**Kick-off: robotic camera head on a wheeled pedestal with a height drive**

News studios and parliaments want one operator to run several cameras from a control room, and still push a camera about by hand between programmes. We will sell them a motorised pan and tilt head, its pedestal and a powered height drive as one premium unit. Reliability and smooth pictures matter more than price. We expect to build 120 a year.

**Camera and movement**
- Payload 55 kg, with its centre of mass anywhere from 0 to 80 mm above the camera plate.
- Pan 359°, tilt 90° each way, both at 60°/s. Return to a stored shot within one arc minute.
- Height travel of at least 700 mm, in 6 s or less. Lowered, the head's mounting face is at most 750 mm above the floor.
- Quiet enough to move on air, a few hundred times a day.
- With the drive disengaged, one person can raise, roll and steer it. It must travel in any direction without turning, and also steer round corners.

**Place**
- Indoor studios with loose floor cables, cooling by up to 10 °C overnight.
- Floor frame no wider than 1.1 m in any direction. Without a camera, it must pass an 850 mm doorway.
- A 100 N sideways push on the camera at full height must not tip it.
- At most 85 kg without camera, separable into loads of 50 kg or less.

**Safety**
- One stop button cuts all powered movement. After a stop or power failure, height and tilt hold.
- Electrical and machinery safety rules apply.

**Must fit**
- Head to pedestal: four 3/8-16 bolts on a 111 mm circle.
- Cameras with 3/8 inch screws, 16 mm prompter rods, 9-pin D lens connectors, and an operator's hand controls behind the camera.
- Mains 100 to 240 V on IEC connectors; RJ45 network.

**Our shop**
We machine and assemble camera supports. At this volume we can't pay for hardened production tools, and two fitters build each unit.

**Design reasoning**

**1. What the loads are**

The camera weighs 540 N. I allow 22 kg for the head, 45 kg for the pedestal and 8 kg for the height drive: 75 kg, or 130 kg with the camera.

For tilt I assume 50 mm of imbalance left after setting up: 540 × 0.05 = 27 N m. A camera with a 0.25 m radius of gyration has 55 × 0.25² = 3.4 kg m². Reaching 60°/s in 0.5 s takes another 7 N m. The axis must give 34 N m, plus what its own rotor needs.

**2. Holding a wide camera from one side**

A yoke would carry the camera at both ends, but its second arm limits the camera's width. I use one upright and an L-shaped cradle.

- The price is a moment on the tilt bearing. The camera sits about 193 mm from the bearing's middle: 540 × 0.193 = 104 N m.
- One crossed roller bearing, 55 × 120 × 15 mm, takes it. On its 85 mm roller circle the equivalent load is 540 + 2 × 104 / 0.085 = 3.0 kN, against a static rating of 29.5 kN.
- The cradle slides 109 mm on the tilt hub and is clamped by three M6 screws. With the riser on, this balances centres of mass from 21 mm below to 88 mm above the camera plate. It needs no balancing spring.
- A sliding lock holds the cradle level while the camera is changed.

**3. One joint for both axes**

Pan and tilt share one cartridge: bearing, 100:1 strain wave reducer and output encoder. That makes 240 alike a year.

- A 100 W motor straight on the reducer gives 0.32 × 100 × 0.6 = 19 N m, which is too little. A 20 to 60 tooth belt triples that to 58 N m, so the reducer's 40 N m becomes the rating. At 3,000 rpm the output turns at 60°/s.
- The belt also puts the motor beside the axis, which keeps the joint short. The motor plate slides to tension it.
- The 18-bit output encoder reads steps of 5 arc seconds, after the belt and reducer.
- Tilt has a power-off brake on the reducer's input: 0.62 × 100 = 62 N m, even with a broken belt. Pan lifts no weight and has no brake.

**4. Almost a full turn without a slip ring**

The head's supply, controller and amplifiers ride in the panning body. The mains, network and camera leads from outside hang free and can follow one turn, so a stop can replace a slip ring. A fixed lug would cost 10.4° each way and leave 339°. A loose ring between the stop spacer and a peg in the base moves 9.9° each way and gives back the rest: 359°.

**5. 700 mm of travel under a 750 mm seat**

A single sliding tube would have at most about 25 mm left for its guides. Two stages of 385 mm give 770 mm, with the seat at 657 mm lowered. Two ropes over sheaves in the middle stage make both stages move together.

The lift has to carry about 900 N at the head.
- Counterweights would add some 90 kg, more than the whole mass limit.
- A motor alone would need 900 × 0.117 / 0.6 = 175 W. That is possible, but nobody could then raise the column by hand.
- Gas carries the weight, and a winch pulls down against a small excess of lift.

The 28 mm ram has 616 mm² and works between the stages, so it needs 1,800 N, or 29 bar. The top tube is its 1.68 l tank; the ram sweeps only 0.24 l, which keeps the lift fairly even. For the winch I fill to 44 bar. By estimate 35.6 bar remains after a quick rise in a studio 10 °C colder: (35.6 − 29.2) × 61.6 = 390 N to spare, against about 260 N of friction, damping and starting force.

The winch has a 200 W motor, a 50:1 worm gearbox and a drum of 25 mm rope radius. It pulls 0.64 × 50 × 0.6 / 0.025 = 770 N at 157 mm/s. The estimated running need is 590 N. Its power-off brake holds the column down against the gas.

For hand use the gas is let down to 31 bar and a knob frees the drum. The knob acts through a 25 N spring plunger, which by estimate can't shift the clutch while the rope pulls more than 40 N.

**6. Pressure in a structural tube**

The relief valve opens at 50 bar. At the sealed bore the wall is 5 mm: 5 × 36 / 5 = 36 MPa, against a yield strength of about 170 MPa for 6063-T6. Six M6 screws hold the column head: 5 × π × 36² / 6 = 3.4 kN each, or 190 MPa in shear at the thread root. At their holes the tube's wall is 4.2 mm and bears 3,400 / (6 × 4.2) = 135 MPa if all six share alike; the pressure test must show that before release. With the column raised the gas fills 1.68 + 0.24 = 1.92 l, so at 50 × 1.92 = 96 bar litres the tank needs its own pressure approval.

**7. A tall column on short guides**

With the column raised, 100 N at the camera acts 1,826 mm over the floor.
- Top stage: rollers 94 mm apart, so one in line with the push takes 100 × (875 + 94) / 94 = 1,030 N.
- Middle stage: crown rollers and foot shoes are 115 mm apart, so the rollers take 100 × (1,288 + 115) / 115 = 1,220 N.
- The lift rope pulls 127 mm off the axis. Its 285 N at the top add up to 285 × 0.127 / 0.094 = 385 N to the first and 315 N to the second: 1,415 and 1,535 N. The rollers' static rating has to be checked against that, and larger ones fitted if it is less.

The rollers run on spring steel strips, which spare the aluminium. Forks on the tubes' pads take the pan torque.

**8. Wide enough to stand, narrow enough for a door**

The three wheel pivots lie 452 mm from the column, so the tipping edge is 226 mm away. With its mass centred over the column, the unit resists 130 × 9.81 × 0.226 / 1.826 = 158 N at the camera.

Unfolded, even sideways, it is 860 mm wide. Two legs therefore fold by 35°, which brings it to 690 mm over the cable guards and 732 mm over their knobs. A folding leg hangs in two 3 mm ears, so a latched strut takes its wheel load.

**9. Steering through a column that changes length**

Two hexagon tubes and a hexagon rod, nested, carry the ring's turn down to the skid. The gears step up 3:1 at the top and down 3:1 below, so wheels and ring turn alike. Chains join the three pivots. A foot button shifts a dog clutch: all wheels turn (crab), or the folding legs' wheels lock straight and the fixed leg's wheels steer. Height-adjustable guards push cables aside.

**10. One stop for two mains inlets**

The head can be plugged in anywhere, so cutting the drive's outlets isn't enough. A wired stop loop runs to relays on all three amplifiers, through the network lead to the head. Pulling that lead also stops the head.

**11. Making 120 a year**

- **Sand cast A356, then milled:** skid, crown, steering hub, tray, pan housing, head body and cradle. Patterns are affordable, and walls of about 5 mm with draft suit the process.
- **Extruded:** the middle and top tubes, whose guide pads come with the profile; the pads' flanks, the ends and the holes are machined.
- **Moulded in soft tools:** cable guards in PP, and the head cover in flame-retardant ABS, because it encloses mains parts.
- **Nylon powder:** strut latches and gear cover, which need no tool.
- **Laser cut and folded steel:** the drive case and lid; the ballast plates are only cut.
- **Turned or milled from stock:** shafts, joint parts and brackets.
- **Bought:** bearings, reducers, motors, worm gearbox, encoders, supplies, chains, wheels and connectors.

**12. Assembly and service**

1. Build the skid upside down with legs, chains and wheels; close it with its plate.
2. Build the column, and clamp the height drive round it.
3. Lower the column into the skid's collar, latch the struts and connect the steering.
4. Raise the column under load and set the link ropes to equal pull.
5. Build the head on the bench: joints, motors, belts, electronics, cover, cradle.
6. Bolt the head on from below with the column raised.

The head cover comes off with six screws to reach the electronics. The drive's lid opens the winch.

**13. Check against the brief**

- **55 kg payload:** to be tested; the tilt bearing, tilt drive and gas lift are sized for it above.
- **Centre of mass 0 to 80 mm:** met, −21 to 88 mm.
- **Pan 359°, 60°/s:** met.
- **Tilt 90° each way, 60°/s:** missed with a long camera, met with the bare cradle, which reaches 230 mm at its lowest. A camera reaching more than about 240 mm from the axis meets the foot of the head body. Pan bars pointing to the rear meet the steering ring from 24°, so they must be swung up or removed. For a long camera the controller's tilt limit must be set to its reach. A taller upright costs mass and tipping margin, so I ask the buyer: what tilt does the longest camera need?
- **One arc minute:** missed as dimensioned. Each fork has 0.08 mm of play, at radii of 42 and 50 mm: about 12 arc minutes in all, which the pan encoder can't see. The forks can be set against opposite flanks at assembly; the result is to be tested. One arc minute is only 0.012 mm at 42 mm, so a spring must press one fork in each stage against its flank. The forks' tines cover only 2.4 mm of a flank, too little for the thread of a bought spring plunger. The spring's form has to be worked out, and a force that brings the stage back against the friction of its rollers. The drag of these springs and of the second ram seal below must stay within the 390 − 260 = 130 N that the gas has left; that is to be tested.
- **Travel, time, seat:** met, 770 mm, 4.9 s plus ramps, 657 mm, but the time only for lowering. Upwards the gas must keep up with the rope that the winch pays out, so it isn't shown until the drag named above is known; if that exceeds 130 N, the filling must rise, as far as winch and relief valve allow.
- **Quietness, rope life:** to be tested. The link sheaves are only 17.5 rope diameters across.
- **Hand working:** met in layout, effort to be tested. Changing from winch to hand, or to another payload, means resetting the gas.
- **Crab and steer:** met. **Cables:** to be tested.
- **Frame width, doorway:** met, 982 mm and 732 mm. Folded, two struts are unlatched, so the legs' hold in the skid carries their wheels; its strength is to be tested.
- **100 N push:** met with the 55 kg camera, 158 N on a level floor; each 10 mm that the mass lies off centre takes 7 N from that. Without ballast it is missed with a camera under about 15 kg, as the unit is then too light and its mass lies to one side: by estimate the head's 22 kg sit 90 mm off centre and the height drive adds 0.5 kg m, while the camera sits 46 mm to the other side. So a camera under 25 kg gets ballast on the cradle that makes up 25 kg: (100 × 0.226 − 22 × 0.09 − 0.5 + 25 × 0.046) × 9.81 / 1.826 = 114 N. The ballast is four steel plates in the box, 140 × 230 × 20 mm and 5 kg each, which are screwed on the camera plate under the camera. With the lightest camera, which I take as 5 kg, all four lift its centre up to 96 mm over the tilt axis; that leaves 114 × 1.826 / 1.922 = 108 N. Eight newtons to spare on estimated masses prove nothing yet: the unit must be weighed and its centre found, and if it falls short the plates must be heavier, but no thicker. Camera and plates together have their centre at most 87 mm above the camera plate, within the cradle's range, and the gas is filled for both.
- **Mass:** met by estimate, 75 kg; the heaviest load is the pedestal, 45 kg with the drive unclamped. Both are to be weighed. The ballast comes off with the camera, as a load of its own of 20 kg at most.
- **Stop and hold:** met for tilt, and for height as long as the gas keeps its pressure. The rope only pulls down, so a leak would let the column sink. A second seal round the ram, 28 × 35.5 × 5 mm in its own groove in the gland, therefore backs up the first, and the gauge must be read before each day's use; how fast the column sinks with the first seal cut is to be tested. Pan coasts against its gearing; that angle is to be tested.
- **Interfaces:** met; the plug-in leads between drive and head aren't included.
- **Safety approvals:** to be tested.
- **Price:** not costed.

The model that follows doesn't have the ballast plates and the fork springs yet, and I won't release it without them.

design.py (build123d, millimetres) builds the pieces and their assembly, and ends with product, the parts list, where each made piece names the folder of its shop programs. Its other words: bodies: what moves as one, the first standing still; joins: how the copies of a body hold; joints: a tree, each at 0 in the pose drawn; stops: copies that meet at the end of a range; couples: gears, screws, belts and cables; followers: pushed along until they touch; rolls: how it runs on the floor; springs: their two ends; cables: drawn only; order: each copy with the way it comes from, and how far; show: about six seconds of the product at work; along: threaded on before the wire is fixed; carries: the load of its use; yearly: how many are made in a year; spec: the ratings, loads, sizes and flows of such a product; drives: what moves each axis; tools: tool points with their payload. Part 1 of 7:

FILE: design.py
"""Robotic studio camera head on a two-stage gas pedestal with a clamp-on height drive."""
import functools
import math
from contextlib import contextmanager
from types import SimpleNamespace

from build123d import *


X, Y, Z = Vector(1, 0, 0), Vector(0, 1, 0), Vector(0, 0, 1)
CUT, KEEP = Mode.SUBTRACT, Mode.INTERSECT
UP = (Align.CENTER, Align.CENTER, Align.MIN)


def polar(r, angle, z=0.0):
    return Vector(r * math.cos(math.radians(angle)), r * math.sin(math.radians(angle)), z)


def turned(point, angle):
    return Vector(point).rotate(Axis.Z, angle)


def round_about(r, count, z=0.0, start=0.0):
    return [polar(r, start + k * 360 / count, z) for k in range(count)]


def corners(x, y, z=0.0, centre=(0, 0)):
    return [Vector(centre[0] + i * x, centre[1] + j * y, z) for i in (-1, 1) for j in (-1, 1)]


def rounded(v):
    return [round(c, 4) + 0.0 for c in Vector(v)]


def point(frame, p):
    return (frame * Pos(Vector(p))).position


def heading(frame, way):
    return point(frame, way) - frame.position


def meshing(teeth, pinion_teeth, line):
    """The turn of a wheel that meshes with an unturned pinion lying in the direction line."""
    return line - (0.5 - (line + 180) * pinion_teeth / 360 % 1) * 360 / teeth


def belt_centres(pitch, teeth, n1, n2):
    """Distance between two pulleys of n1 and n2 teeth under a belt of so many teeth."""
    span, step = (teeth - (n1 + n2) / 2) * pitch / 2, (n1 - n2) * pitch / (2 * math.pi)
    return (span + math.sqrt(span ** 2 - 2 * step ** 2)) / 2


# ---------------------------------------------------------------- sizes: axes and standard parts
SEAT_Z, TILT_Z = 657, 1056  # the head's seat and the tilt axis, over the floor
STAGE_STROKE = 385  # each of the two stages; 770 in all
PAN_RANGE, TILT_RANGE, BALANCE_RANGE = 179.5, 90, 109
LEGS = (90, 210, 330)  # the first is the fixed leg
GAPS = (30, 150, 270)  # midway between the legs
WALL = 5  # of the castings
PITCH = {3: 0.5, 4: 0.7, 5: 0.8, 6: 1, 8: 1.25, 10: 1.5, 24: 1.5, 9.525: 1.5875}  # metric coarse, M24 fine, and 3/8-16
CLEAR = {3: 3.4, 4: 4.5, 5: 5.5, 6: 6.6, 8: 9}
SINK = {3: 6.5, 4: 8, 5: 9.5, 6: 11, 8: 15}
SCREWS = {"Cap": "ISO4762", "Button": "ISO7380", "Countersunk": "ISO10642", "Set": "ISO4026"}
CAP_HEAD = {3: 5.5, 4: 7, 5: 8.5, 6: 10, 8: 13}
BUTTON_HEAD = {3: 5.7, 4: 7.6, 5: 9.5, 6: 10.5, 8: 14}
SOCKET = {3: 2, 4: 2.5, 5: 3, 6: 4, 8: 5}
BEARINGS = {"688": (8, 16, 5, 10.6), "608": (8, 22, 7, 12.5), "6801": (12, 21, 5, 14.9), "6802": (15, 24, 5, 17.9),
            "6804": (20, 32, 7, 23.8), "6901": (12, 24, 6, 15.8), "6001": (12, 28, 8, 17)}  # bore, outside, width, inner ring
TIGHT, BOND = 0.01, 0.06  # on the diameter: the interference of a bearing ring (k5, N7), and the play of a bonded one
EASY = 0.01  # on the diameter: the play of a journal (g6) that slides by hand into a bearing which is already seated
HTD = {3: (0.38, 0.8, 1.15)}  # by pitch: land inside the pitch line, back outside it, tooth depth

# ---------------------------------------------------------------- sizes: wheels, legs and skid
WHEEL_D, WHEEL_W, WHEEL_X, AXLE_D, AXLE_HALF = 125, 40, 41, 15, 66.4
AXLE_Z = WHEEL_D / 2
GUARD_X, GUARD_Y, GUARD_T, GUARD_RIM, GUARD_LOW, GUARD_SLOT = 70, 78, 3.4, -2, -49, ((0, -2), (0, 10))  # heights over the axle
TOE_HALF, TOE_Y, TOE_H = 55, 81, 1.6
YOKE_HALF, YOKE_TOP, YOKE_SCREW_Z, PIVOT_FOOT = 12, 102, 90, 78
# Roller chain 25H breaks at 4.8 kN. Swivelling at rest puts 310 N in it, and 100 N on the ring against braked wheels 1660 N
CHAIN_PITCH, CHAIN_ROLLER, CHAIN_H, CHAIN_INSIDE, CHAIN_W, LEG_LINKS, LINK_LINKS = 6.35, 3.3, 6, 3.2, 8.6, 98, 118
SPROCKET_TEETH, SPROCKET_T, SPROCKET_TIP, SPROCKET_HUB, SPROCKET_L, SPROCKET_Z = 15, 2.8, 16.8, 23.5, 13.9, 9.4  # hub down; the last is its teeth's middle
KEY_GRIP = 0.02  # a shaft's keyway is so much narrower than its key (P9)
CROSS_PIN, CROSS_PIN_Z, PIVOT_KEY, PIVOT_KEY_FLOOR, DOG_FLANGE = (4, 22), 3.6, (5, 12), 4.5, (15, 4.6)  # what ties a sprocket to its shaft
CHAIN_R = CHAIN_PITCH / 2 / math.sin(math.pi / SPROCKET_TEETH)
LEG_CENTRES, LINK_CENTRES = ((links - SPROCKET_TEETH) * CHAIN_PITCH / 2 for links in (LEG_LINKS, LINK_LINKS))
ROOT_R, LINK_ANGLE = LINK_CENTRES / math.sqrt(3), 150  # steering shafts at the legs' roots, and the way from one to the next
PIVOT_R = ROOT_R + LEG_CENTRES
YOKE_FLAT = 7  # from the axis
BRAKE_Z, BRAKE_KNOB_Z, BRAKE_SLOPE = -28.5, 57.5, math.tan(math.radians(30))  # the brake's pins and its knob's tip, over the leg's underside
CHAIN_LEVELS = (4, 18, 32)  # sprockets over the skid's underside: second link chain, first link chain, the legs' chains
TENSIONER_D, TENSIONER_TRAVEL, END_SLIDE = 11, 12, 1.5
CHAIN_BACK = CHAIN_R + CHAIN_H / 2
TENSIONERS = [(turned((ROOT_R / 2 + s * (CHAIN_BACK + TENSIONER_D / 2), along), a), polar(-s, a)) for a in GAPS[1:] for s, along in ((1, 0), (-1, 40))]  # place, and the way it presses
SKID_Z, PLATE_T = 143, 6
LEG_W, LEG_H, LEG_WALL, LEG_FROM, LEG_TO = 44, 50, 3, 209, 410
LEG_BOLT, END_BOLTS = 226, (340, 395)  # distances from the column
FOLD, FOLD_SIDES, FOLD_PLAY, EAR_DEEP = 35, (0, 1, -1), 0.2, 3  # how far and which way each leg folds; its ears' hold on their bearings
PLUNGER_R, PLUNGER_TRAVEL = 33, 4
SOCKET_SCREWS = [turned((x, s * y), a) for a, s in zip(LEGS, FOLD_SIDES) if s for x, y in ((206, 47), (228, -26.5))]
END_FROM, END_TO, END_HALF, END_LOW, END_TOP, END_CEILING = 322, 481, 28, -5, 54, 46.5  # heights over the leg's underside
SEAM_Z, SEAM_W, SEAM_DEEP = 24, 1.1, 0.4  # the seam along each side of a leg's end is a groove
END_LUGS, END_LUG_D = [Vector(-24, s * 19) for s in (-1, 1)], 12.1  # they key the end plate to the leg's end
CAP_SCREWS, CAP_GRIP = [Vector(0, s * 17, 0) for s in (-1, 1)], 24
BLOCK_AT, BLOCK_SCREWS = Vector(418, END_HALF, 22), (-13, 13)
SHOE_R, SHOE_Z = 378, SKID_Z + END_TOP
STRUT_LOW, STRUT_HIGH = (372, 231.5), (110, 472.5)  # radius and height of its two pins
STRUT_W, STRUT_H, STRUT_ENDS, STRUT_LIFT = 25, 20, (12, 21), 10
STRUT_PINS = math.dist(STRUT_LOW, STRUT_HIGH)
STRUT_SLOPE = math.degrees(math.atan2(STRUT_HIGH[1] - STRUT_LOW[1], STRUT_LOW[0] - STRUT_HIGH[0]))
SHOE_HALF, SHOE_GAP = 22, 17
HOOK_R, LATCH_OPEN, LATCH_SPRING_X, LATCH_SPRING_L = 18, 18, 13, 13  # from the strut's pin to the shoe's bolt
LATCH_COIL, RELEASE_COIL = (0.7, 6, 6, 16), (0.6, 7.4, 6, 28.5)  # wire, outside, active coils, free length
SKID_SIDE, SKID_TIP, SKID_WALL_H, SKID_DECK, SKID_DRAFT = 130, 205, 45, 68, 1.5
SOCKET_TO, SOCKET_HALF, SOCKET_H = 240, 31, 59
COLLAR_R, COLLAR_TOP, COLLAR_BORE = 66, 112, 118
PINCH_ANGLE, PINCH_R, PINCH_LUG, PINCH_HALF, PINCH_SCREWS_Z = 281, 71, 78, 12, (86, 102)  # the collar's clamp
PINCH_SLIT, RELIEF_Z, RELIEF_W, RELIEF_SAW, RELIEF_FEED, RELIEF_SWEEP = 6, 75, 3, 100, 31, 35  # the cuts that free its two arms
SKID_PLAN = [turned((SKID_TIP, s * (SKID_SIDE - SKID_TIP / 2) / math.sin(math.radians(60))), a) for a in LEGS for s in (-1, 1)]
PLATE_SCREWS = [turned((121, s * 62), a) for a in GAPS for s in (-1, 1)]
HANDLE_FRAME = Pos(0, -SKID_SIDE, 0) * Rot(-SKID_DRAFT, 0, 0) * Pos(0, 0, 22)
HANDLE_SCREWS = [Vector(s * 44, 0, 0) for s in (-1, 1)]
RING_GEAR, TOP_PINION, LOW_WHEEL, LOW_PINION = (2, 102), (2, 34), (1.5, 72), (1.5, 24)  # module, teeth
STEER_R, LOW_CENTRES = RING_GEAR[0] * (RING_GEAR[1] + TOP_PINION[1]) / 2, LOW_WHEEL[0] * (LOW_WHEEL[1] + LOW_PINION[1]) / 2
STEER_ANGLE = LEGS[0] - math.degrees(math.acos((STEER_R ** 2 + ROOT_R ** 2 - LOW_CENTRES ** 2) / (2 * STEER_R * ROOT_R)))
STEER_AT, DRIVE_ROOT = polar(STEER_R, STEER_ANGLE), polar(ROOT_R, LEGS[0])
STEER_BOSS_TOP, JOURNAL_D, BUTTON_AT = 107, 34, Vector(-6, 120)
SHIFT, DOG_H, DOG_PIN, DOG_PEG, FORK_Z, SHIFT_FORK_T, SHIFT_PLAY, DETENT_Z = 5, 13, Vector(-10, 0), Vector(15.5, 0), 9.3, 0.8, (0.7, 0.1), 100  # crab to steer
DOG_R, DOG_GROOVE_R, FORK_RING = 19.5, 13, (8, 14, 3.5)  # the last: bore, outside, height
LOW_GEAR_Z, LOW_GEAR_W = 120, 12
PINION_FLANGE, PINION_PLAY = 3, 0.2  # of the journal over the lower pinion, and its end play under the skid's plate
PINION_TOP = SKID_Z - PLATE_T - PINION_PLAY - PINION_FLANGE
LOW_WHEEL_TURN = meshing(LOW_WHEEL[1], LOW_PINION[1], math.degrees(math.atan2(STEER_AT.Y - DRIVE_ROOT.Y, STEER_AT.X - DRIVE_ROOT.X))) + 180
GEAR_COVER_SCREWS = [Vector(-40, 128), Vector(64, 104), Vector(10, 112)]
KICK_D, KICK_Z, KICK_CENTRES, KICK_BEND = 22, 86, 103, 201
SLEEVE_D, SLEEVE_WALL, SLEEVE_L = 26.9, 2.3, 14
KICK_SIDE, KICK_REACH, ARM_T, ARM_BEND = KICK_CENTRES * math.sqrt(3), KICK_CENTRES + KICK_BEND, 6, 10
ARM_BOLTS, LONG_ARM_BOLTS = [Vector(280, s * 10) for s in (-1, 1)], [Vector(218, s * 12) for s in (-1, 1)]
KICK_MOVES = (KICK_SIDE / 2 - 0.25, (120, KICK_BEND), KICK_SIDE, (120, KICK_BEND), KICK_SIDE, (120, KICK_BEND), KICK_SIDE / 2 - 0.25)

# ---------------------------------------------------------------- sizes: column and steering ring
OUTER_D, OUTER_LOW_D, OUTER_BORE, OUTER_FOOT, OUTER_TOP = 122, 112, 108, 24, 447
STOP_RING_T, ROPE_R, STOP_PIN = 6, 52, polar(57.5, 60)
CROWN_Z, CROWN_LOW, CROWN_TOP, CROWN_R, CROWN_FLOOR, CROWN_NOTCH = 437, -40, 105, 84, 22, 85  # heights over its parting
CROWN_SCREW_Z, CROWN_BOSS_TOP, LUG_HALF = 415, 68, 20
GRIPS, GRIP_R, GRIP_HALF, GRIP_Z = GAPS[:2], 134, 37, 26
GRIP_SCREWS = (-12, 12)
FOOT_Z, FOOT_R, MIDDLE_Z, GLAND_Z, TOP_TUBE_Z, MIDDLE_TOP = 28, 53, 62, 74, 82, 553  # inside the column
MIDDLE_R, MIDDLE_BORE, MIDDLE_PAD, TOP_R, TOP_BORE, TOP_PAD = 49, 46, 51, 41, 36, 43
TUBE_STOCK, TUBE_RELIEF = 0.5, 0.8  # bored out of the extruded tubes where they are plugged, and more where an O-ring passes screw holes
STRIP_W, STRIP_T, STRIP_L, TOP_STRIP_L = 16, 1, 477, 494
# Two levels of rollers, 94 apart at every height, guide the top stage: 100 N at the raised camera put 1030 N on one
ROLLER_D, ROLLER_GAP, CROWN_ROLLER_Z, STAGE_ROLLERS_Z = 24, 8.6, 538, (472, 566)
CROWN_ROLLER_R, STAGE_ROLLER_R = MIDDLE_PAD + STRIP_T + ROLLER_D / 2, TOP_PAD + STRIP_T + ROLLER_D / 2
BLOCK_HALF, ROLLER_BLOCK_SCREWS = 18, [Vector(77, s * 12) for s in (-1, 1)]
HOUSING_Z, HOUSING_R, HOUSING_SCREWS_Z, STAGE_CAP_SCREWS = CROWN_Z + CROWN_FLOOR, 72, (494, 542), [Vector(65, s * 11) for s in (-1, 1)]
STAGE_CAP_R, STAGE_CAP_T, STAGE_CAP_FLOOR, FORK_T, FORK_PLAY, SHIM_T = 74, 14, 4, 16, 0.04, 0.3
DRAG_ANGLE, DRAG_STUD, DRAG_GAP = GAPS[1], 45, 0.5  # the drag knob in the stage cap
MIDDLE_PAD_W, TOP_PAD_W = 20, 18
CATCH_R, CATCH_ANGLE, CATCH_Z = 58, 240, 7.5  # its stud's place, and its knob's height in the stage cap
SHOES, SHOE_D, SHOE_LENGTH, SHOE_PLAY, FOOT_SHOE_Z = (80, 160, 260, 340), 14, 8, 0.03, 38
FOOT_SCREWS, FOOT_SCREW_Z = (90, 150, 270, 330), 68
# Each link rope is 2.4 mm 7 x 19, breaks at 4.4 kN and carries 690 N at the most.
ROPE_D, SHEAVE_R, SHEAVE_AT = 2.4, 21, Vector(23, 26, 50.8)
SHEAVE_TURNS = [a - math.degrees(math.atan2(SHEAVE_AT.Y, SHEAVE_AT.X + SHEAVE_R)) for a in (0, 180)]
SHEAVE_FLAT, ROPE_ENDS = SHEAVE_AT.Y - 4.5, [turned((SHEAVE_AT.X - SHEAVE_R, SHEAVE_AT.Y), a) for a in SHEAVE_TURNS]
SWAGE_D, SWAGE_L, TERMINAL_OUT, TERMINAL_THREAD, ADJUSTER_THREAD, ADJUSTER_OUT = 5.5, 24, 9, 12, 27, 10  # the ropes' studs
ANCHOR_R, ANCHOR_Z, ANCHOR_T = 55.5, 98, 10  # the lugs in the crown that the ropes hang from
ANCHORS = round_about(ANCHOR_R, 2, ANCHOR_Z)
# The ram lifts twice the top stage's weight and once the middle one's: 1800 N, or 29.2 bar, with 55 kg on the head
# It sweeps 0.24 l into a tank of 1.68 l. Fillings are read on the gauge with the column down.
# For the winch: 44 bar with 55 kg (25 bar with no load). After a quick rise (n = 1.3) in a studio 10 K colder, 35.6 bar are left:
# 390 N to spare, of which rod seal, guides and sheaves take 160, the damper 45 and the start 55. The backup seal's drag, still to be tested, comes out of the 130 left.
# The winch holds what is left over: 455 N on its rope at the bottom, 285 N at the top, 590 N at the end of a quick descent, 995 N at rest with the camera taken off.
# By hand: 31 bar with 55 kg (12 bar with no load). The column is then within 60 N of balance over its stroke, and 80 N of friction keep it where it is put.
RAM_D, RAM_BORE, GLAND_H, RETAINER_T, BUFFER_T, PISTON_PIN_Z, PISTON_HUB = 28, 22, 56, 3, 12, 13, 20
RAM_TOP = GLAND_Z + GLAND_H + RETAINER_T + STAGE_STROKE + BUFFER_T  # the piston's underside
RAM_L, RETAINER_SCREWS = RAM_TOP + 20 - GLAND_Z - 3, round_about(28.5, 3)
BACKUP_SEAL = (3.75, 38.5, 44)  # its groove in the gland: depth from the ram, foot and top
RAM_THREAD, RAM_TAPPED, RAM_FOOT_L, RAM_FOOT_RELIEF = 24, 28, 28, (10.9, 7)  # the foot screws into the ram; its relief's radius and end
GLAND_SCREW_Z, PLUG_SCREW_Z, COLUMN_HEAD_Z, COLUMN_HEAD_TOP = 110, 573, 586, 647
PLUG_SCREWS, GLAND_RING_Z, PLUG_RING_Z = [a + 20 * (a == CATCH_ANGLE) for a in range(0, 360, 60)], 118.5, 564  # one screw stands beside the safety catch
RING_BEARING_Z, RING_BEARING = 601, (150, 176, 13)
HEAD_BOLTS = round_about(55.5, 4, start=45)  # four 3/8-16 bolts on a 111 circle, the standard flat camera-head base
HUB_PLATE_T, HUB_PLATE_SCREWS, TRAY_SCREWS = 6, round_about(66, 4, start=15), round_about(52, 2)
VALVE_ANGLE, VALVE_Z, VALVE_R, VALVE_RISE = 150, 638, 66, 15
VALVE = Plane(polar(VALVE_R - 2, VALVE_ANGLE, VALVE_Z), z_dir=turned(X.rotate(Axis.Y, -VALVE_RISE), VALVE_ANGLE)).location
GAUGE = Plane(polar(VALVE_R - 2, VALVE_ANGLE + 180, 636.5), z_dir=polar(1, VALVE_ANGLE + 180)).location
HUB_Z, HUB_R, HUB_SKIRT, HUB_TOP_R, HUB_H = 584, 186, 22, 155, 42
RING_GEAR_W, RING_GEAR_SCREWS = 10, round_about(94, 6)
THRUST_WASHER, THRUST_PLAY = (20.2, 32, 1), 0.3  # bore, outside, thickness; its end play under the hub plate
CIRCLIP_T, CIRCLIP_GROOVE = 1.2, (19, 1.3, 1.5)  # DIN 471 for a 20 shaft: the groove's diameter, width and land
THRUST_Z = COLUMN_HEAD_Z - HUB_PLATE_T - THRUST_PLAY - THRUST_WASHER[2]
RING_R, RING_D, RING_Z = 254, 25, 555
SPOKES, SPOKE_W, MARKERS = (0, 120, 240), 26, (67, 247)
RING_TURN = meshing(RING_GEAR[1], TOP_PINION[1], STEER_ANGLE) - 26 * 360 / RING_GEAR[1]
TRAY_Z, TRAY_R, TRAY_RIM, TRAY_BOSS_R, TRAY_NOTCH = 629, 152, 14, 100, 16
TRAY_RIBS, TRAY_NOTCHES = [VALVE_ANGLE + 45 * k for k in range(8) if k % 4], (VALVE_ANGLE, VALVE_ANGLE + 180)
TRAY_HOLE, TRAY_BOSS_HOLES = polar(124, TRAY_RIBS[1] + 22.5), [a + s for a in (70, 130) for s in (0, 180)]
STEER_TUBES, STEER_FOOT, STEER_TOPS = (24, 18, 12), 111, (544, 575, 611)  # across flats; each slides in the one before
HEX_PLAY, JOURNAL_SCREW_Z = 0.3, 4  # in the hubs that a set screw locks
HEX_BUSHES, BUSH_PLAY, BUSH_L = (21, 15), (0.4, 0.2), 30  # across flats; the play is that of an extruded tube, and of a drawn rod

# ---------------------------------------------------------------- sizes: motors, boards and panel parts
MOTOR_SIDE, MOTOR_L, BRAKE_MOTOR_L, MOTOR_SHAFT_L = 60, 45, 95, 25
MOTOR_SCREWS = round_about(35, 4, start=45)
SUPPLY, SUPPLY_SCREWS, SUPPLY_SIDE_SCREWS = (159, 97, 30), corners(58.5, 38.5), [Vector(s * 58.5, -48.5, 15) for s in (-1, 1)]
BOARD_T, STANDOFF = 1.6, 10
CONTROLLER, AMPLIFIER = (120, 62), (90, 60)
NETWORK_HOLE, NETWORK_SCREWS = 24, [Vector(-9.5, 12), Vector(9.5, -12)]  # D-size panel socket
IEC_CUT, OUTLET_CUT, IEC_SCREWS = (27.5, 20), (32.5, 24.5), [Vector(s * 20, 0) for s in (-1, 1)]  # IEC 60320 screw-flange cut-outs, C14 and sheet F
RETAINER_WIRE, INLET_EYES, OUTLET_EYES = 1.8, [Vector(s * 14.5, -6) for s in (-1, 1)], [Vector(s * 18, 6) for s in (-1, 1)]
ENTRY_CUT, ENTRY_SCREWS = (27.5, 47.5), [Vector(0, s * 28) for s in (-1, 1)]
SUB_D_CUT, SUB_D_SCREWS = (19.5, 11), [Vector(s * 12.5, 0) for s in (-1, 1)]  # 9-pin D connector
SWITCH_CUT = (19, 26)
CONTROLLER_PLUGS = {"power": (46, 22), "lamp": (28, 24), "lens 1": (-24, 24), "lens 2": (2, 24), "bus 1": (28, -24), "bus 2": (44, -24), "encoder 1": (-18, -24), "encoder 2": (6, -24),
                    "stop": (-38, -24), "slack": (-38, 24)}
AMPLIFIER_PLUGS = {"power": (-20, 21), "motor": (8, 21), "bus": (-18, -25), "feedback": (10, -25), "dump": (-37, 15), "stop": (29, 24)}
DUMP, DUMP_SCREWS, DUMP_FOOT, DUMP_TAGS = (15, 51, 15), [Vector(s * 10.7, s * 19.85) for s in (-1, 1)], 3, [Vector(0, s * 33, 8) for s in (-1, 1)]
NETWORK_JACK = Vector(-60, 0, BOARD_T + 7)  # its mouth, at the controller's edge
NETWORK_PEGS = [Vector(-50.5, s * 5.72) for s in (-1, 1)]

# ---------------------------------------------------------------- sizes: height drive
DRIVE = Rot(0, 0, 11) * Pos(0, 0, 228)
CASE_OUT, CASE_IN, CASE_WING, CASE_REAR, CASE_STEP, CASE_FRONT = -172, -68, 11, -196, -82, 124
CASE_H, CASE_BEVEL, FLOOR_T, CASE_T, LID_T = 138, 12, 3, 2, 1.5
CASE_LINE = [(CASE_OUT + LID_T + 0.2, CASE_REAR), (CASE_WING, CASE_REAR), (CASE_WING, CASE_STEP), (CASE_IN, CASE_STEP), (CASE_IN, CASE_FRONT), (CASE_OUT + LID_T + 0.2, CASE_FRONT)]
LID_LINE = [(CASE_WING, CASE_H + LID_T), (CASE_OUT + CASE_BEVEL, CASE_H + LID_T), (CASE_OUT, CASE_H + LID_T - CASE_BEVEL), (CASE_OUT, 0)]
PILLARS = [Vector(-112, 106), Vector(-92, -182), Vector(-20, -98), Vector(-150, -62)]
PANEL_X, NETWORK_Z, OUTLET_Z, INLET_Z = -143, (122.5, 95.5), (68.5, 41.5), 15
SWITCH_AT, FUSE_AT, STOP_AT, LAMP_AT = (-10, 97), (-10, 57), Vector(-134, -133), Vector(-16, -128)
DRUM_AT, DRUM_R, ROPE_X = Vector(-102.5, -134, 64), 25, -65  # the gearbox's middle, and the rope's radius on the drum
ROPE_AT, ROPE_TURNS, ROPE_PITCH = Vector(ROPE_X, DRUM_AT.Y + DRUM_R), 7, 2.5  # the stroke pays out 4.9 of these turns
LIFT_ROPE = turned(ROPE_AT, DRIVE.orientation.Z)
WORM_RATIO, WORM_DROP, WORM_FLANGE, GEARBOX_HALF, GEARBOX_FEET = 50, 30, 55, 28, corners(20, 27)
DOG_AT, DRUM_FROM, DRUM_TO, DRUM_KEY = 32, 34.5, 64.5, (-22, 45)  # along the drum's shaft from the gearbox's middle
BARREL_L, DRUM_BORE_L, DRUM_FLANGE_R, DOG_RING_T, DOG_SCREWS = 22, 24, 32, 5, round_about(19, 4, start=45)
RELEASE_TRAVEL, RELEASE_GAP, RELEASE_SPRING_L, RELEASE_BLOCK, RELEASE_SCREWS = 5.5, 0.5, 21.5, (52, 8), [Vector(s * 20, 0) for s in (-1, 1)]
RELEASE_STUD, PLUNGER_L, PLUNGER_STROKE, REWIND = 25, 35, 8, (42, 9)  # the release knob's spring plunger, and the rewind spring's case
RELEASE = Plane((CASE_OUT, DRUM_AT.Y, DRUM_AT.Z), x_dir=Z, z_dir=-X).location
GUARD_TOP, GUARD_MIDDLE = 36, DRUM_FROM + BARREL_L / 2
DRUM_BRACKET_SCREWS, DRUM_GUARD_SCREWS = ([Vector(x, s * y) for s in (-1, 1)] for x, y in ((DRUM_TO + 5, 16), (GUARD_MIDDLE, 12)))
SLACK_SCREWS, DRUM_ENCODER_SCREWS = [Vector(0, s * 9.5) for s in (-1, 1)], [Vector(0, s * 23) for s in (-1, 1)]
CONTACTOR_AT, HUB_AT, UNIT_SCREWS = Vector(-9, -132, FLOOR_T), Vector(-153, -100, FLOOR_T), [Vector(0, s * 18) for s in (-1, 1)]
CLAMP_LEVELS, CLAMP_T, CLAMP_BOLTS, SADDLE_SCREWS = (73, 128), 14, (-74, 74), (-48, 48)
DRIVE_SUPPLY = Plane((-168, 36, FLOOR_T + SUPPLY[1] / 2), x_dir=Y, z_dir=X).location
DRIVE_CONTROLLER, DRIVE_AMPLIFIER = (Plane((CASE_IN, y, z), x_dir=Y, z_dir=-X).location for y, z in ((46, 101), (69, 36)))
DRIVE_DUMP = Pos(-118, 58, FLOOR_T)
DRIVE_BOARDS = [("Controller board", CONTROLLER, DRIVE_CONTROLLER), ("Amplifier board", AMPLIFIER, DRIVE_AMPLIFIER)]
LID_PLUGS, PLUG_HOLE = [Pos(-115, 84, CASE_H + LID_T), Plane((CASE_OUT, -84, 92), z_dir=-X).location], 19
LID_LUGS, LUG_T = [Vector(CASE_OUT + LID_T + 5, CASE_FRONT, z) for z in (28, 109)], 6
ROPE_SLOT, GUIDE_SCREWS, GUIDE_T = ((ROPE_X, ROPE_AT.Y), (ROPE_X + 12, ROPE_AT.Y)), corners(25, 15, centre=(ROPE_X, ROPE_AT.Y)), 5
DRIVE_EARTH, LID_EARTH = Vector(-162, -138), Plane((CASE_OUT + LID_T, -120, 100), x_dir=-Z, z_dir=X).location

# ---------------------------------------------------------------- sizes: the joint that pan and tilt share (along its axis from the bearing's outer face
CROSSED, CROSSED_INNER, CROSSED_OUTER = (55, 120, 15), round_about(32.5, 8, start=22.5), round_about(52.5, 8, start=22.5)
FLANGE_AT, FLANGE_T, FLANGE_SCREWS = 5, 8, round_about(72, 6, start=30)
ENCODER_AT, ENCODER_R, READER_SCREWS, READER_ANGLE = 23, 40.75, [Vector(58, s * 14) for s in (-1, 1)], 90
FLEX_AT, FLEX_BOSS, FLEX_SCREWS = 35, 4.3, round_about(12, 8)
SPLINE_AT, SPLINE_T, SPLINE_SCREWS, WAVE_HUB = 56.3, 7.5, round_about(31, 12), 12.2
SEAL_AT, CAP_T, STOP_SCREW, STOP_SPACER_D, STOP_SPACER_L = 29, 6, 3, 9, 8  # the lip seal; the cap; which screw of the outer ring stands out as the end stop
BRAKE_POSTS, BRAKE_POST_L, BRAKE_PLATE_T, BRAKE_SCREWS, BRAKE_L = [polar(39, a) for a in (70, 180, 290)], 30, 2, round_about(20, 3), 14
BRAKE_PLATE_AT = SPLINE_AT + SPLINE_T + CAP_T + BRAKE_POST_L
CLAMP_RING_T, CLAMP_PILOT, INPUT_KEY_AT, PULLEY_AT, WAVE_RATIO = 8, 3, 57.4, 79, 100
DRIVE_BELT = (3, 128, 60, 20)
MOTOR_X, MOTOR_FACE, MOTOR_PLATE_T, SPACER_L = belt_centres(*DRIVE_BELT), 74, 5, 35
MOTOR_POSTS = corners(22, 41)

# ---------------------------------------------------------------- sizes: head
BASE_R, BASE_H, TUB_Z, TUB_H, TUB_R, NECK_UNDER, NECK_END = 71, 25, 684, 97, 110, 27, -172
TUB_LUG_X, TUB_LUG_HALF, TUB_LUG_Z = -121, 14, 4  # the lug under the neck
PAN_BEARING_Z, SPLIT_Z = 692, TUB_Z + TUB_H
BASE_NECK_R, BASE_STEP, PAN_PEG_R, PAN_LUG_HALF, PAN_STOP_T, STOP_ANGLE = 39, 28.5, 42.1, 5, 6, math.degrees(math.atan2(CROSSED_OUTER[STOP_SCREW].Y, CROSSED_OUTER[STOP_SCREW].X))
PAN_STOP_SWING = round(PAN_RANGE - 180 + math.degrees(math.asin((PAN_LUG_HALF + STOP_SPACER_D / 2) / CROSSED_OUTER[0].length)), 2)
SIDE, AXIS_H = 105, TILT_Z - SPLIT_Z  # the upright's half width; the tilt axis over the split
HOOD_X, FAIRING_X, WALL_X, RIM_X, TILT_BEARING_X, CRADLE_X = -128, -134, -155, -230, -139, -122
RIM_LOW, RIM_CENTRE, FAIRING_R, FAIRING_Z = 49, 272, 98, 247
PAN = Pos(0, 0, PAN_BEARING_Z) * Rot(0, 0, 180)
TILT = Plane((TILT_BEARING_X, 0, TILT_Z), x_dir=-Z, z_dir=-X).location
BODY_SCREWS = [(Vector(x, s * y), sink) for x, y, sink in ((-161, 95, 12), (-90, 97, 12), (70, 70, 39)) for s in (-1, 1)]
BODY_DOWELS = [Vector(-125, s * 97) for s in (-1, 1)]
DOWEL_SLOT_W, DOWEL_FLOAT, DOWEL_DEEP = 5.05, 0.5, 9  # the first dowel places the body; the second stands in a slot along their line, and only clocks it
ACCESSORY_HOLES, ACCESSORY_Z, ACCESSORY_Y = (71, -71), 36, 103
TUB_SCREWS = [Plane(polar(TUB_R - 1.6, a, 9), z_dir=polar(1, a)).location for a in (112, 130)]  # they close the holes for accessories, as these do
EDGE_SCREWS = [Plane((HOOD_X - 7, SIDE, AXIS_H - 13), z_dir=Y).location, Pos(HOOD_X - 7, 0, AXIS_H + 0.8) * Rot(3.4, 0, 0) * Plane(Y * SIDE, z_dir=Y).location]
COVER_SCREWS = [Vector(RIM_X, p.X, RIM_CENTRE + p.Y) for p in (polar(95, a) for a in (6, 60, 120, 174))]
COVER_LOW_SCREWS = [Vector(NECK_END, s * 70, NECK_UNDER + 15 - TUB_H) for s in (-1, 1)]
COVER_T, COVER_DRAFT, SKIRT_X, FACE_X, BULGE_X, BULGE_TOP = 3, 0.6, -248, -259, -284, (212, 170)
COVER_FILLET = 2  # in its inside corners
COVER_PARTING = [(-310, -100), (NECK_END, -100), (NECK_END, -0.6), (RIM_X, RIM_LOW - 0.6), (RIM_X, 410), (-310, 410)]
COVER_BADGE, TIE_MOUNT_AT = Vector(BULGE_X, 0, 135), (22, 0, 15)
TRAY_BOSSES, SHEET_T = [Vector(RIM_X, s * 92, z) for s in (-1, 1) for z in (62, 150)], 2
ENTRY_AT, HEAD_NETWORK_AT, LENS_AT = (-209, 107), (-179, 107), ((-180, 67), (-180, 47))
LOCK_AT, LOCK_BLOCK_H, LOCK_TRAVEL = Vector(-141, -57, 358), 31, 8
LOCK_HALF, LOCK_SCREWS, LOCK_DRAG = 14, [Vector(-0.5, s * 8.5) for s in (-1, 1)], Vector(8, 0, 26.5)
LOCK_BOSS_HALF, LOCK_BOSS_STOCK = 8, 2  # the boss under its outer screw
LOCK_PINS, LOCK_TAIL = [Vector(x, 0, 20) for x in (8, -9)], 16  # far apart, so that the slide can't cock
HEAD_SUPPLY = Plane((RIM_X - SHEET_T, 0, 44), x_dir=Z, z_dir=-X).location
HEAD_CONTROLLER, PAN_AMPLIFIER, TILT_AMPLIFIER = (Plane((RIM_X - SHEET_T, y, z), x_dir=Y, z_dir=X).location for y, z in ((8, 66), (-47, -2), (47, -2)))
HEAD_DUMP = Plane((RIM_X - SHEET_T, 68, 80), x_dir=Y, z_dir=-X).location
HEAD_BOARDS = [("Controller board", CONTROLLER, HEAD_CONTROLLER), ("Amplifier board", AMPLIFIER, PAN_AMPLIFIER), ("Amplifier board", AMPLIFIER, TILT_AMPLIFIER)]
HEAD_EARTH, BODY_EARTH = Vector(RIM_X, -66, 140), Vector(RIM_X, -92, 200)

# ---------------------------------------------------------------- sizes: cradle (from the tilt hub's face), riser and pan bars
CRADLE = Pos(CRADLE_X, 0, TILT_Z)
BACK_T, BACK_HALF, BACK_CENTRE, RIB_DEEP = 22, 110, 106, 16
PLATFORM_TOP, PLATFORM_LOW, PLATFORM_END = -50, -68, 210
CLAMP_SCREWS, CLAMP_DOWELS, STRIP_HALF, STRIP_SUNK = (-31.5, 0, 31.5), (-16, 16), 9, 11
CRADLE_SLOT = ((0, CLAMP_SCREWS[0]), (0, CLAMP_SCREWS[2] + BALANCE_RANGE))
STRIP_RECESS, STRIP_RECESS_W = ((0, CRADLE_SLOT[0][1] + 1.15), (0, CRADLE_SLOT[1][1] - 1.15)), 20.4  # as cast: its ends stop the strip, its sides stand clear
PLATFORM_SLOTS, RISER_BOLTS = (84, 150), (-60, 60)
ROD_CLAMPS, ROD_CLAMP_SCREWS = [Vector(x, y) for x in (59, 192) for y in (29, 97)], (-11.5, 11.5)
ROD_CLAMP_H = 24
RISER_X, RISER_T, POST_H, POSTS = 168, 12, 53, corners(35, 75, centre=(0, -36))
EYE_T, EYE_R, ROSETTE_T, ROSETTE_SCREWS = 24, 14, 4, [Vector(0, s * 9.3) for s in (-1, 1)]
ROSETTE_DOWELS = [turned(p, 90) for p in ROSETTE_SCREWS]  # they carry the bar's moment
LEFT_PIVOT, RIGHT_PIVOT = Vector(19, -139, -34), Vector(234, -81, -77)  # where each bar's eye meets its rosettes
BRACKET_EDGE, LEFT_CHEEK, LEFT_BRACKET_SCREWS, RIGHT_BRACKET_SCREWS = 1 - BACK_HALF, 21, [(12, -27), (15, -39)], [(-95, -59), (-67, -59)]
BAR_ANGLES, BAR_D, BAR_WALL, BAR_SOCKET, BAR_BEND_R = (18, 3.5), 20, 3, 18, 100
BAR_MOVES, EXTENSIONS_FROM = (28, (21, BAR_BEND_R), 335), (255, 240)  # the left and the right extension begin so far behind the bend
EXTENSION_D, EXTENSION_MOVES, GRIP_L = 24, (120, (8, BAR_BEND_R), 112), 120


# ---------------------------------------------------------------- modelling features
PIECES, RECORDS, BUILDING = {}, {}, []


def piece(name, **entry):
    """Lists a piece, and keeps its turned profile, its blank and its holes for the machine programs."""
    def declare(make):
        @functools.cache
        @functools.wraps(make)
        def build():
            BUILDING.append(SimpleNamespace(name=name, entry=entry, profile=None, blank=None, holes=[]))
            part = make()
            RECORDS[make.__name__] = BUILDING.pop()
            return part
        PIECES[name] = entry
        return build
    return declare


def made(name, material, finish, **more):
    return piece(name, folder=name.lower().replace(" ", "_"), material=material, finish=finish, **more)


def bought(name, what, material, finish, grams, **more):
    return piece(name, bought=what, material=material, finish=finish, grams=grams, **more)


def thread(d, start, way, length, male=False):
    start = Vector(start)
    return {"male": male, "d": d, "pitch": PITCH[d], "from": list(start), "to": list(start + way * length)}


def across(axis, at):
    """The sketch plane square to an axis: (y, z) for x, (x, z) for y, (x, y) for z."""
    return {"x": Plane.YZ.offset(at), "y": Plane.XZ.offset(-at), "z": Plane.XY.offset(at)}[axis]


def outline(points, plane=Plane.XY):
    """A sketch through (u, v) corners; a third number rounds that corner."""
    spots = [Vector(*tuple(p)[:2]) for p in points]
    radii = [p[2] if isinstance(p, tuple) and len(p) > 2 else 0 for p in points]
    if sum(a.cross(b).Z for a, b in zip(spots, spots[1:] + spots[:1])) < 0:
        spots, radii = spots[::-1], radii[::-1]
    runs = []
    for before, here, after, r in zip(spots[-1:] + spots, spots, spots[1:] + spots[:1], radii):
        a, b = (before - here).normalized(), (after - here).normalized()
        half = math.acos(max(-1, min(1, a.dot(b)))) / 2
        runs.append((here + a * (r / math.tan(half)), here + (a + b).normalized() * (r / math.sin(half) - r), here + b * (r / math.tan(half))) if r else (here,))
    edges = []
    for run, following in zip(runs, runs[1:] + runs[:1]):
        if len(run) == 3:
            edges.append(Edge.make_three_point_arc(*run))
        if (following[0] - run[-1]).length > 1e-6:
            edges.append(Edge.make_line(run[-1], following[0]))
    return plane * Face(Wire(edges))


def rectangle(u0, u1, v0, v1, r=0):
    return [(u0, v0, r), (u1, v0, r), (u1, v1, r), (u0, v1, r)]


def hexagon(across_flats):
    return round_about(across_flats / math.sqrt(3), 6)


def inset(points, by):
    """An anticlockwise outline with each side moved in; by is one distance, or one for each side."""
    spots = [Vector(*tuple(p)[:2]) for p in points]
    by = by if isinstance(by, (list, tuple)) else [by] * len(spots)
    normals = [Z.cross((b - a).normalized()) for a, b in zip(spots, spots[1:] + spots[:1])]
    out = []
    for k, here in enumerate(spots):
        m, n, d, e = normals[k - 1], normals[k], by[k - 1], by[k]
        turn = m.cross(n).Z
        out.append((here.X + (d * n.Y - e * m.Y) / turn, here.Y + (e * m.X - d * n.X) / turn))
    return out


def prism(axis, start, end, points, mode=Mode.ADD, draft=0, angle=0):
    """Extrudes a sketch along an axis from start to end; angle turns it about z first."""
    way = turned({"x": X, "y": Y, "z": Z}[axis], angle) * (1 if end > start else -1)
    sketch = Rot(0, 0, angle) * outline(points, across(axis, start))
    extrude(sketch if sketch.normal_at().dot(way) > 0 else -sketch, abs(end - start), taper=draft, mode=mode)


def blend(axis, sections, mode=Mode.ADD, angle=0):
    """Lofts straight from sketch to sketch; sections are (place on the axis, corners)."""
    loft([Rot(0, 0, angle) * outline(points, across(axis, at)) for at, points in sections], ruled=True, mode=mode)


def spun(points, mode=Mode.ADD):
    """Revolves a profile of (radius, z) about z."""
    sketch = outline(points, Plane.XZ)
    if BUILDING and BUILDING[-1].profile is None:
        BUILDING[-1].profile = sketch
    revolve(sketch, Axis.Z, mode=mode)


def places(spots, way):
    return [Plane(Vector(p), z_dir=way).location for p in spots]


def rods(d, spots, way, length, mode=Mode.ADD, end=None):
    """Round bosses or bores from each spot; end gives a cone its second diameter."""
    with Locations(*places(spots, way)):
        if end is None:
            Cylinder(d / 2, length, align=UP, mode=mode)
        else:
            Cone(d / 2, end / 2, length, align=UP, mode=mode)


def hole(kind, d, spots, way, depth, through, **more):
    record = BUILDING[-1]
    record.blank = record.blank or BuildPart._get_context().part
    record.holes += [SimpleNamespace(kind=kind, d=d, at=Vector(p), way=way, depth=depth, through=through, **more) for p in spots]
    rods(d, [Vector(p) - way * 0.01 for p in spots], way, depth + (0.02 if through else 0.01), CUT)


def drilled(d, spots, way, depth, through=True):
    hole("drill", d, spots, way, depth, through)


def reamed(d, spots, way, depth, through=True):
    hole("ream", d, spots, way, depth, through)


def tapped(m, spots, way, depth, through=False):
    hole("tap", m, spots, way, depth, through, pitch=PITCH[m])
    if not through:
        rods(round(m - PITCH[m], 1), spots, way, depth + 2 * PITCH[m], CUT)


def spotted(d, spots, way, depth):
    hole("flat", d, spots, way, depth, False)


def counterbored(m, spots, way, depth, sink):
    spotted(SINK[m], spots, way, sink)
    drilled(CLEAR[m], spots, way, depth)


def countersunk(m, spots, way, depth):
    hole("countersink", CLEAR[m], spots, way, depth, True, mouth=2.24 * m + 0.2)
    rods(2.24 * m + 0.2, spots, way, 1.12 * m + 0.1, CUT, end=0)


def seat(d, spots, way, depth, through=False, lead=0.4):
    """A bored seat with a lead-in."""
    hole("seat", d, spots, way, depth, through, lead=lead)
    rods(d + 2 * lead, spots, way, lead + 0.1, CUT, end=d - 0.2)


def flats(at, start, end, angles):
    """Flats for set screws on a shaft along z, so far from its axis."""
    for a in angles:
        prism("z", start, end, rectangle(at, at + 4, -8, 8), CUT, angle=a)


def slot(a, b, width):
    """Corners of a round-ended slot between two centres."""
    a, b = Vector(*a), Vector(*b)
    run = (b - a).normalized() * (width / 2)
    side = Z.cross(run)
    return [(p.X, p.Y, width / 2) for p in (a - run - side, b + run - side, b + run + side, a - run + side)]


def gear_teeth(module, teeth, start, end):
    """Cuts 20 degree involute teeth, one of them on +x, with 0.15 of backlash."""
    pitch_r, pressure = module * teeth / 2, math.radians(20)
    base, tip, root = pitch_r * math.cos(pressure), pitch_r + module, pitch_r - 1.25 * module

    def half_tooth(r):
        roll = math.acos(min(1, base / r))
        return math.degrees((math.pi * module / 2 - 0.15) / (2 * pitch_r) + math.tan(pressure) - pressure - math.tan(roll) + roll)

    edges, low = [], max(base, root)
    for k in range(teeth):
        a = k * 360 / teeth
        rise, fall = ([polar(r, a + s * half_tooth(r), start) for r in (low, pitch_r, tip)] for s in (-1, 1))
        feet = [polar(root, b, start) for b in (a - half_tooth(low), a + half_tooth(low), a + 360 / teeth - half_tooth(low))]
        edges += [Edge.make_three_point_arc(*rise), Edge.make_three_point_arc(rise[2], polar(tip, a, start), fall[2]), Edge.make_three_point_arc(*fall), Edge.make_line(feet[1], feet[2])]
        if low > root:
            edges += [Edge.make_line(feet[0], rise[0]), Edge.make_line(fall[0], feet[1])]
    gaps = Face(Wire.make_circle(tip + 1, Plane.XY.offset(start)), [Wire(edges)])
    extrude(gaps, end - start, dir=Z, mode=CUT)


def tube_path(*moves):
    """A centre line from the origin along x: a length runs straight, (angle, radius) bends toward +y."""
    edges, here, heading = [], Vector(), 0
    for move in moves:
        if isinstance(move, tuple):
            centre = here + polar(move[1], heading + 90)
            edges.append(Edge.make_three_point_arc(*(centre + polar(move[1], heading - 90 + move[0] * f) for f in (0, 0.5, 1))))
            heading += move[0]
        else:
            edges.append(Edge.make_line(here, here + polar(move, heading)))
        here = edges[-1] @ 1
    return Wire(edges)


def bent_tube(d, wall, moves):
    with BuildPart() as tube:
        with BuildSketch(Plane.YZ):
            Circle(d / 2)
            Circle(d / 2 - wall, mode=CUT)
        sweep(path=tube_path(*moves))
    return tube.part


def folded(line, thickness, radius):
    """Corners of a sheet that follows a line of corners, its metal on the left, with its bends rounded."""
    spots = [Vector(*p) for p in line]
    normals = [Z.cross((b - a).normalized()) for a, b in zip(spots, spots[1:])]
    near, far = [tuple(line[0])], [tuple(spots[0] + normals[0] * thickness)[:2]]
    for here, m, n in zip(spots[1:], normals, normals[1:]):
        left = m.cross(n).Z > 0
        other = here + (m + n) * (thickness / (1 + m.dot(n)))
        near.append((here.X, here.Y, radius + thickness * left))
        far.append((other.X, other.Y, radius + thickness * (not left)))
    return near + [tuple(line[-1]), tuple(spots[-1] + normals[-1] * thickness)[:2]] + far[::-1]


# ---------------------------------------------------------------- standard parts
@functools.cache
def make_screw(kind, m, length):
    r, top = m / 2, {"Cap": m, "Button": 0.55 * m}.get(kind, 0)
    head = {"Cap": [(r, 0), (CAP_HEAD[m] / 2, 0), (CAP_HEAD[m] / 2, 0.9 * m), (CAP_HEAD[m] / 2 - 0.1 * m, m)],
            "Button": [(r, 0), (BUTTON_HEAD[m] / 2, 0), (BUTTON_HEAD[m] / 2, 0.1 * m), (0.72 * m, 0.4 * m), (0.4 * m, top)],
            "Countersunk": [(r, -0.62 * m), (1.12 * m, 0)], "Set": [(r, 0)]}[kind]
    with BuildPart() as screw:
        spun([(0, -length), (0.38 * m, -length), (r, 0.12 * m - length), *head, (0, top)])
        prism("z", top, top - 0.4 * m, hexagon(r if kind == "Set" else SOCKET[m]), CUT)
    return screw.part


@functools.cache
def make_dowel(d, length):
    with BuildPart() as dowel:
        Cylinder(d / 2, length, align=UP)
        chamfer(dowel.edges().filter_by(GeomType.CIRCLE), 0.1 * d)
    return dowel.part


@functools.cache
def make_ring(bore, outside, width):
    with BuildPart() as ring:
        Cylinder(outside / 2, width, align=UP)
        Hole(bore / 2)
    return ring.part


def fitted_coil(coil, length):
    wire, outside = coil[:2]
    return make_ring(outside - 2 * wire, outside, length)


def make_bearing_inner_ring(code):
    bore, outside, width, inner = BEARINGS[code]
    return make_ring(bore, inner, width)


def make_bearing_outer_ring(code):
    bore, outside, width, inner = BEARINGS[code]
    return make_ring(inner + 0.1, outside, width)


@functools.cache
def make_key(size, length):
    with BuildPart() as key:
        prism("z", 0, size, slot((size / 2, 0), (length - size / 2, 0), size))
    return key.part


def belt_line(pitch, teeth, n1, n2):
    """The two pitch radii, the runs' slant in radians and their length."""
    r1, r2, centres = n1 * pitch / (2 * math.pi), n2 * pitch / (2 * math.pi), belt_centres(pitch, teeth, n1, n2)
    slant = math.asin((r1 - r2) / centres)
    return r1, r2, slant, centres * math.cos(slant)


def pulley_turns(pitch, teeth, n1, n2):
    """How far each pulley is turned so that its grooves take the belt's teeth."""
    r1, r2, slant, run = belt_line(pitch, teeth, n1, n2)
    return [90 - math.degrees(slant + along / r) for along, r in ((pitch / 2, r1), (pitch / 2 - run, r2))]


def toothed_belt(pitch, teeth, n1, n2, width):
    """An endless belt round a pulley at the origin and one on +x."""
    r1, r2, slant, run = belt_line(pitch, teeth, n1, n2)
    land, back, depth = HTD[pitch]
    far, wrap, lean = X * belt_centres(pitch, teeth, n1, n2), r2 * (math.pi - 2 * slant), math.degrees(slant)

    def point(s, out):
        if s < run:
            return polar(r1 + out, 90 - lean) + polar(s, -lean)
        if s < run + wrap:
            return far + polar(r2 + out, 90 - lean - math.degrees((s - run) / r2))
        if s < 2 * run + wrap:
            return far + polar(r2 + out, lean - 90) - polar(s - run - wrap, lean)
        return polar(r1 + out, lean - 90 - math.degrees((s - 2 * run - wrap) / r1))

    tooth = ((-0.3, 0), (-0.17, depth), (0.17, depth), (0.3, 0))
    inside = Wire.make_polygon([point((k + 0.5 + u) * pitch, -land - h) for k in range(teeth) for u, h in tooth])
    a, b, c, d = (point(s, back) for s in (0, run, run + wrap, 2 * run + wrap))
    outside = Wire([Edge.make_line(a, b), Edge.make_three_point_arc(b, far + X * (r2 + back), c), Edge.make_line(c, d), Edge.make_three_point_arc(d, X * -(r1 + back), a)])
    with BuildPart() as belt:
        extrude(Face(outside, [inside]), width, dir=Z)
    return belt.part

def toothed_pulley(pitch, teeth, bore, face, flange, hub, hub_length, screw):
    """A flanged pulley, hub down; its set screw lies on +x, in the hub."""
    land, back, depth = HTD[pitch]
    r = teeth * pitch / (2 * math.pi) - land
    groove = ((-0.34, 0), (-0.24, depth + 0.15), (0.24, depth + 0.15), (0.34, 0))
    with BuildPart() as pulley:
        prism("z", hub_length + flange, hub_length + flange + face, [polar(r - h, (k + u) * 360 / teeth) for k in range(teeth) for u, h in groove])
        rods(2 * r + 4.4, [(0, 0, hub_length), (0, 0, hub_length + flange + face)], Z, flange)
        Cylinder(hub / 2, hub_length, align=UP)
        Hole(bore / 2)
        rods(screw, [(0, 0, hub_length / 2)], X, r + 1, CUT)
    return pulley.part


def roller_chain(links, turn):
    """A closed chain round a sprocket at the origin, with a gap at the angle turn, and one on +x. The plates of each side are drawn as one strip"""
    run, step = (links - SPROCKET_TEETH) / 2, 360 / SPROCKET_TEETH
    far = X * run * CHAIN_PITCH

    def roller_at(s):
        side, along = divmod(s, links / 2)
        spot = Vector(along * CHAIN_PITCH, CHAIN_R) if along < run else far + polar(CHAIN_R, 90 - (along - run) * step)
        return far - spot if side else spot

    with BuildPart() as chain:
        prism("z", -CHAIN_W / 2, CHAIN_W / 2, slot((0, 0), (far.X, 0), 2 * CHAIN_R + CHAIN_H))
        prism("z", -CHAIN_W / 2, CHAIN_W / 2, slot((0, 0), (far.X, 0), 2 * CHAIN_R - CHAIN_H), CUT)
        Box(4 * far.X, 4 * CHAIN_R, CHAIN_INSIDE, mode=CUT)
        rods(CHAIN_ROLLER, [roller_at(k + (90 - turn) / step % 1) - Z * CHAIN_INSIDE / 2 for k in range(links)], Z, CHAIN_INSIDE)
    return chain.part


def sprocket(bore, flange=None):
    """A sprocket for chain 25H, hub down, with a gap on +x; flange is the radius and height of a collar at its foot."""
    hub, low, high, lean = SPROCKET_HUB / 2, SPROCKET_Z - SPROCKET_T / 2, SPROCKET_Z + SPROCKET_T / 2, math.radians(25)
    foot = [(flange[0], 0), flange, (hub, flange[1])] if flange else [(hub, 0)]
    spun([(bore / 2, 0.4), (bore / 2 + 0.4, 0), *foot, (hub, low), (SPROCKET_TIP, low), (SPROCKET_TIP, high), (hub, high), (hub, SPROCKET_L), (bore / 2 + 0.4, SPROCKET_L), (bore / 2, SPROCKET_L - 0.4)])
    bed = CHAIN_ROLLER / 2 + 0.03
    apex, mouth = CHAIN_R - bed / math.sin(lean), SPROCKET_TIP + 1
    gap = outline([(apex, 0, bed), *((mouth, s * (mouth - apex) * math.tan(lean)) for s in (-1, 1))], across("z", low))
    extrude([Rot(0, 0, k * 360 / SPROCKET_TEETH) * gap for k in range(SPROCKET_TEETH)], SPROCKET_T, dir=Z, mode=CUT)


def lobed_knob(d, lobes, neck, height, m, stud):
    """A hand knob on z = 0 with a stud below it."""
    with BuildPart() as knob:
        spun([(0, 0), (neck / 2, 0), (neck / 2, 0.4 * height), (d / 2, 0.4 * height), (d / 2, height, 2), (0, height)])
        rods(0.2 * d, round_about(0.56 * d, lobes), Z, height, CUT)
        rods(m, [(0, 0, 0)], -Z if stud > 0 else Z, abs(stud), Mode.ADD if stud > 0 else CUT)
    return knob.part


def wing_knob(span, neck, height, m, stud):
    """A two-winged knob on z = 0 with a stud below it."""
    with BuildPart() as knob:
        spun([(0, -stud), (m / 2, -stud), (m / 2, 0), (neck / 2, 0), (neck / 2, 0.55 * height, 1.5), (0, 0.55 * height)])
        prism("y", -0.22 * neck, 0.22 * neck, [(-neck / 3, 0.25 * height), (neck / 3, 0.25 * height), (span / 2, 0.45 * height, 2), (span / 2, height, 4), (-span / 2, height, 4), (-span / 2, 0.45 * height, 2)])
    return knob.part


def hexagon_post(m, across_flats, length, stud):
    """A standoff on z = 0, with a stud below it and a tapped top."""
    with BuildPart() as post:
        prism("z", 0, length, hexagon(across_flats))
        rods(m, [(0, 0, 0)], -Z, stud)
        rods(m, [(0, 0, length)], -Z, 12, CUT)
    return post.part


# ---------------------------------------------------------------- wheel units
WHEEL = "polyurethane wheel 125 x 40, bore 15, ball-bearing, aluminium centre, 200 kg"


@bought("Wheel", WHEEL, "polyurethane on aluminium", "#33363a rubber", 520)
def make_wheel():
    """The rim on its inner side takes the brake's pin."""
    r, w = WHEEL_D / 2, WHEEL_W / 2
    with BuildPart() as wheel:
        spun([(17.5, -w), (23, -w), (25, -5), (46, -5), (48, -w), (r - 2, -w, 1), (r - 2, 4 - w), (r - 4, 4 - w), (r - 4, 5 - w), (r, 5 - w, 3), (r, w, 6), (48, w), (46, 5), (25, 5), (23, w), (17.5, w)])
    return wheel.part


@bought("Wheel bearings", WHEEL, "bearing steel", "blackened steel", 110)
def make_wheel_bearings():
    w = WHEEL_W / 2
    with BuildPart() as bearings:
        spun([(AXLE_D / 2, YOKE_HALF - WHEEL_X), (10, YOKE_HALF - WHEEL_X), (10, 1 - w), (17.45, 1 - w), (17.45, w - 1), (10, w - 1), (10, AXLE_HALF - WHEEL_X), (AXLE_D / 2, AXLE_HALF - WHEEL_X)])
    return bearings.part


@made("Axle", "steel C45", "blackened steel")
def make_axle():
    r, half = AXLE_D / 2 - 0.015, AXLE_HALF - 0.2
    with BuildPart() as axle:
        spun([(0, -half), (r - 0.6, -half), (r, 0.6 - half), (r, half - 0.6), (r - 0.6, half), (0, half)])
        tapped(6, [(0, 0, half)], -Z, 14)
        tapped(6, [(0, 0, -half)], Z, 14)
    return axle.part


@made("Yoke", "steel C45", "blackened steel")
def make_yoke():
    top = YOKE_TOP - AXLE_Z
    with BuildPart() as yoke:
        prism("x", -YOKE_HALF, YOKE_HALF, [(-15, -30, 10), (15, -30, 10), (15, top, 3), (-15, top, 3)])
        reamed(AXLE_D, [(YOKE_HALF, 0, 0)], -X, 2 * YOKE_HALF)
        reamed(16, [(0, 0, top)], -Z, YOKE_TOP - PIVOT_FOOT + 1, False)
        tapped(6, [(0, -15, 0), (0, -15, YOKE_SCREW_Z - AXLE_Z)], Y, 8.5, True)
    return yoke.part
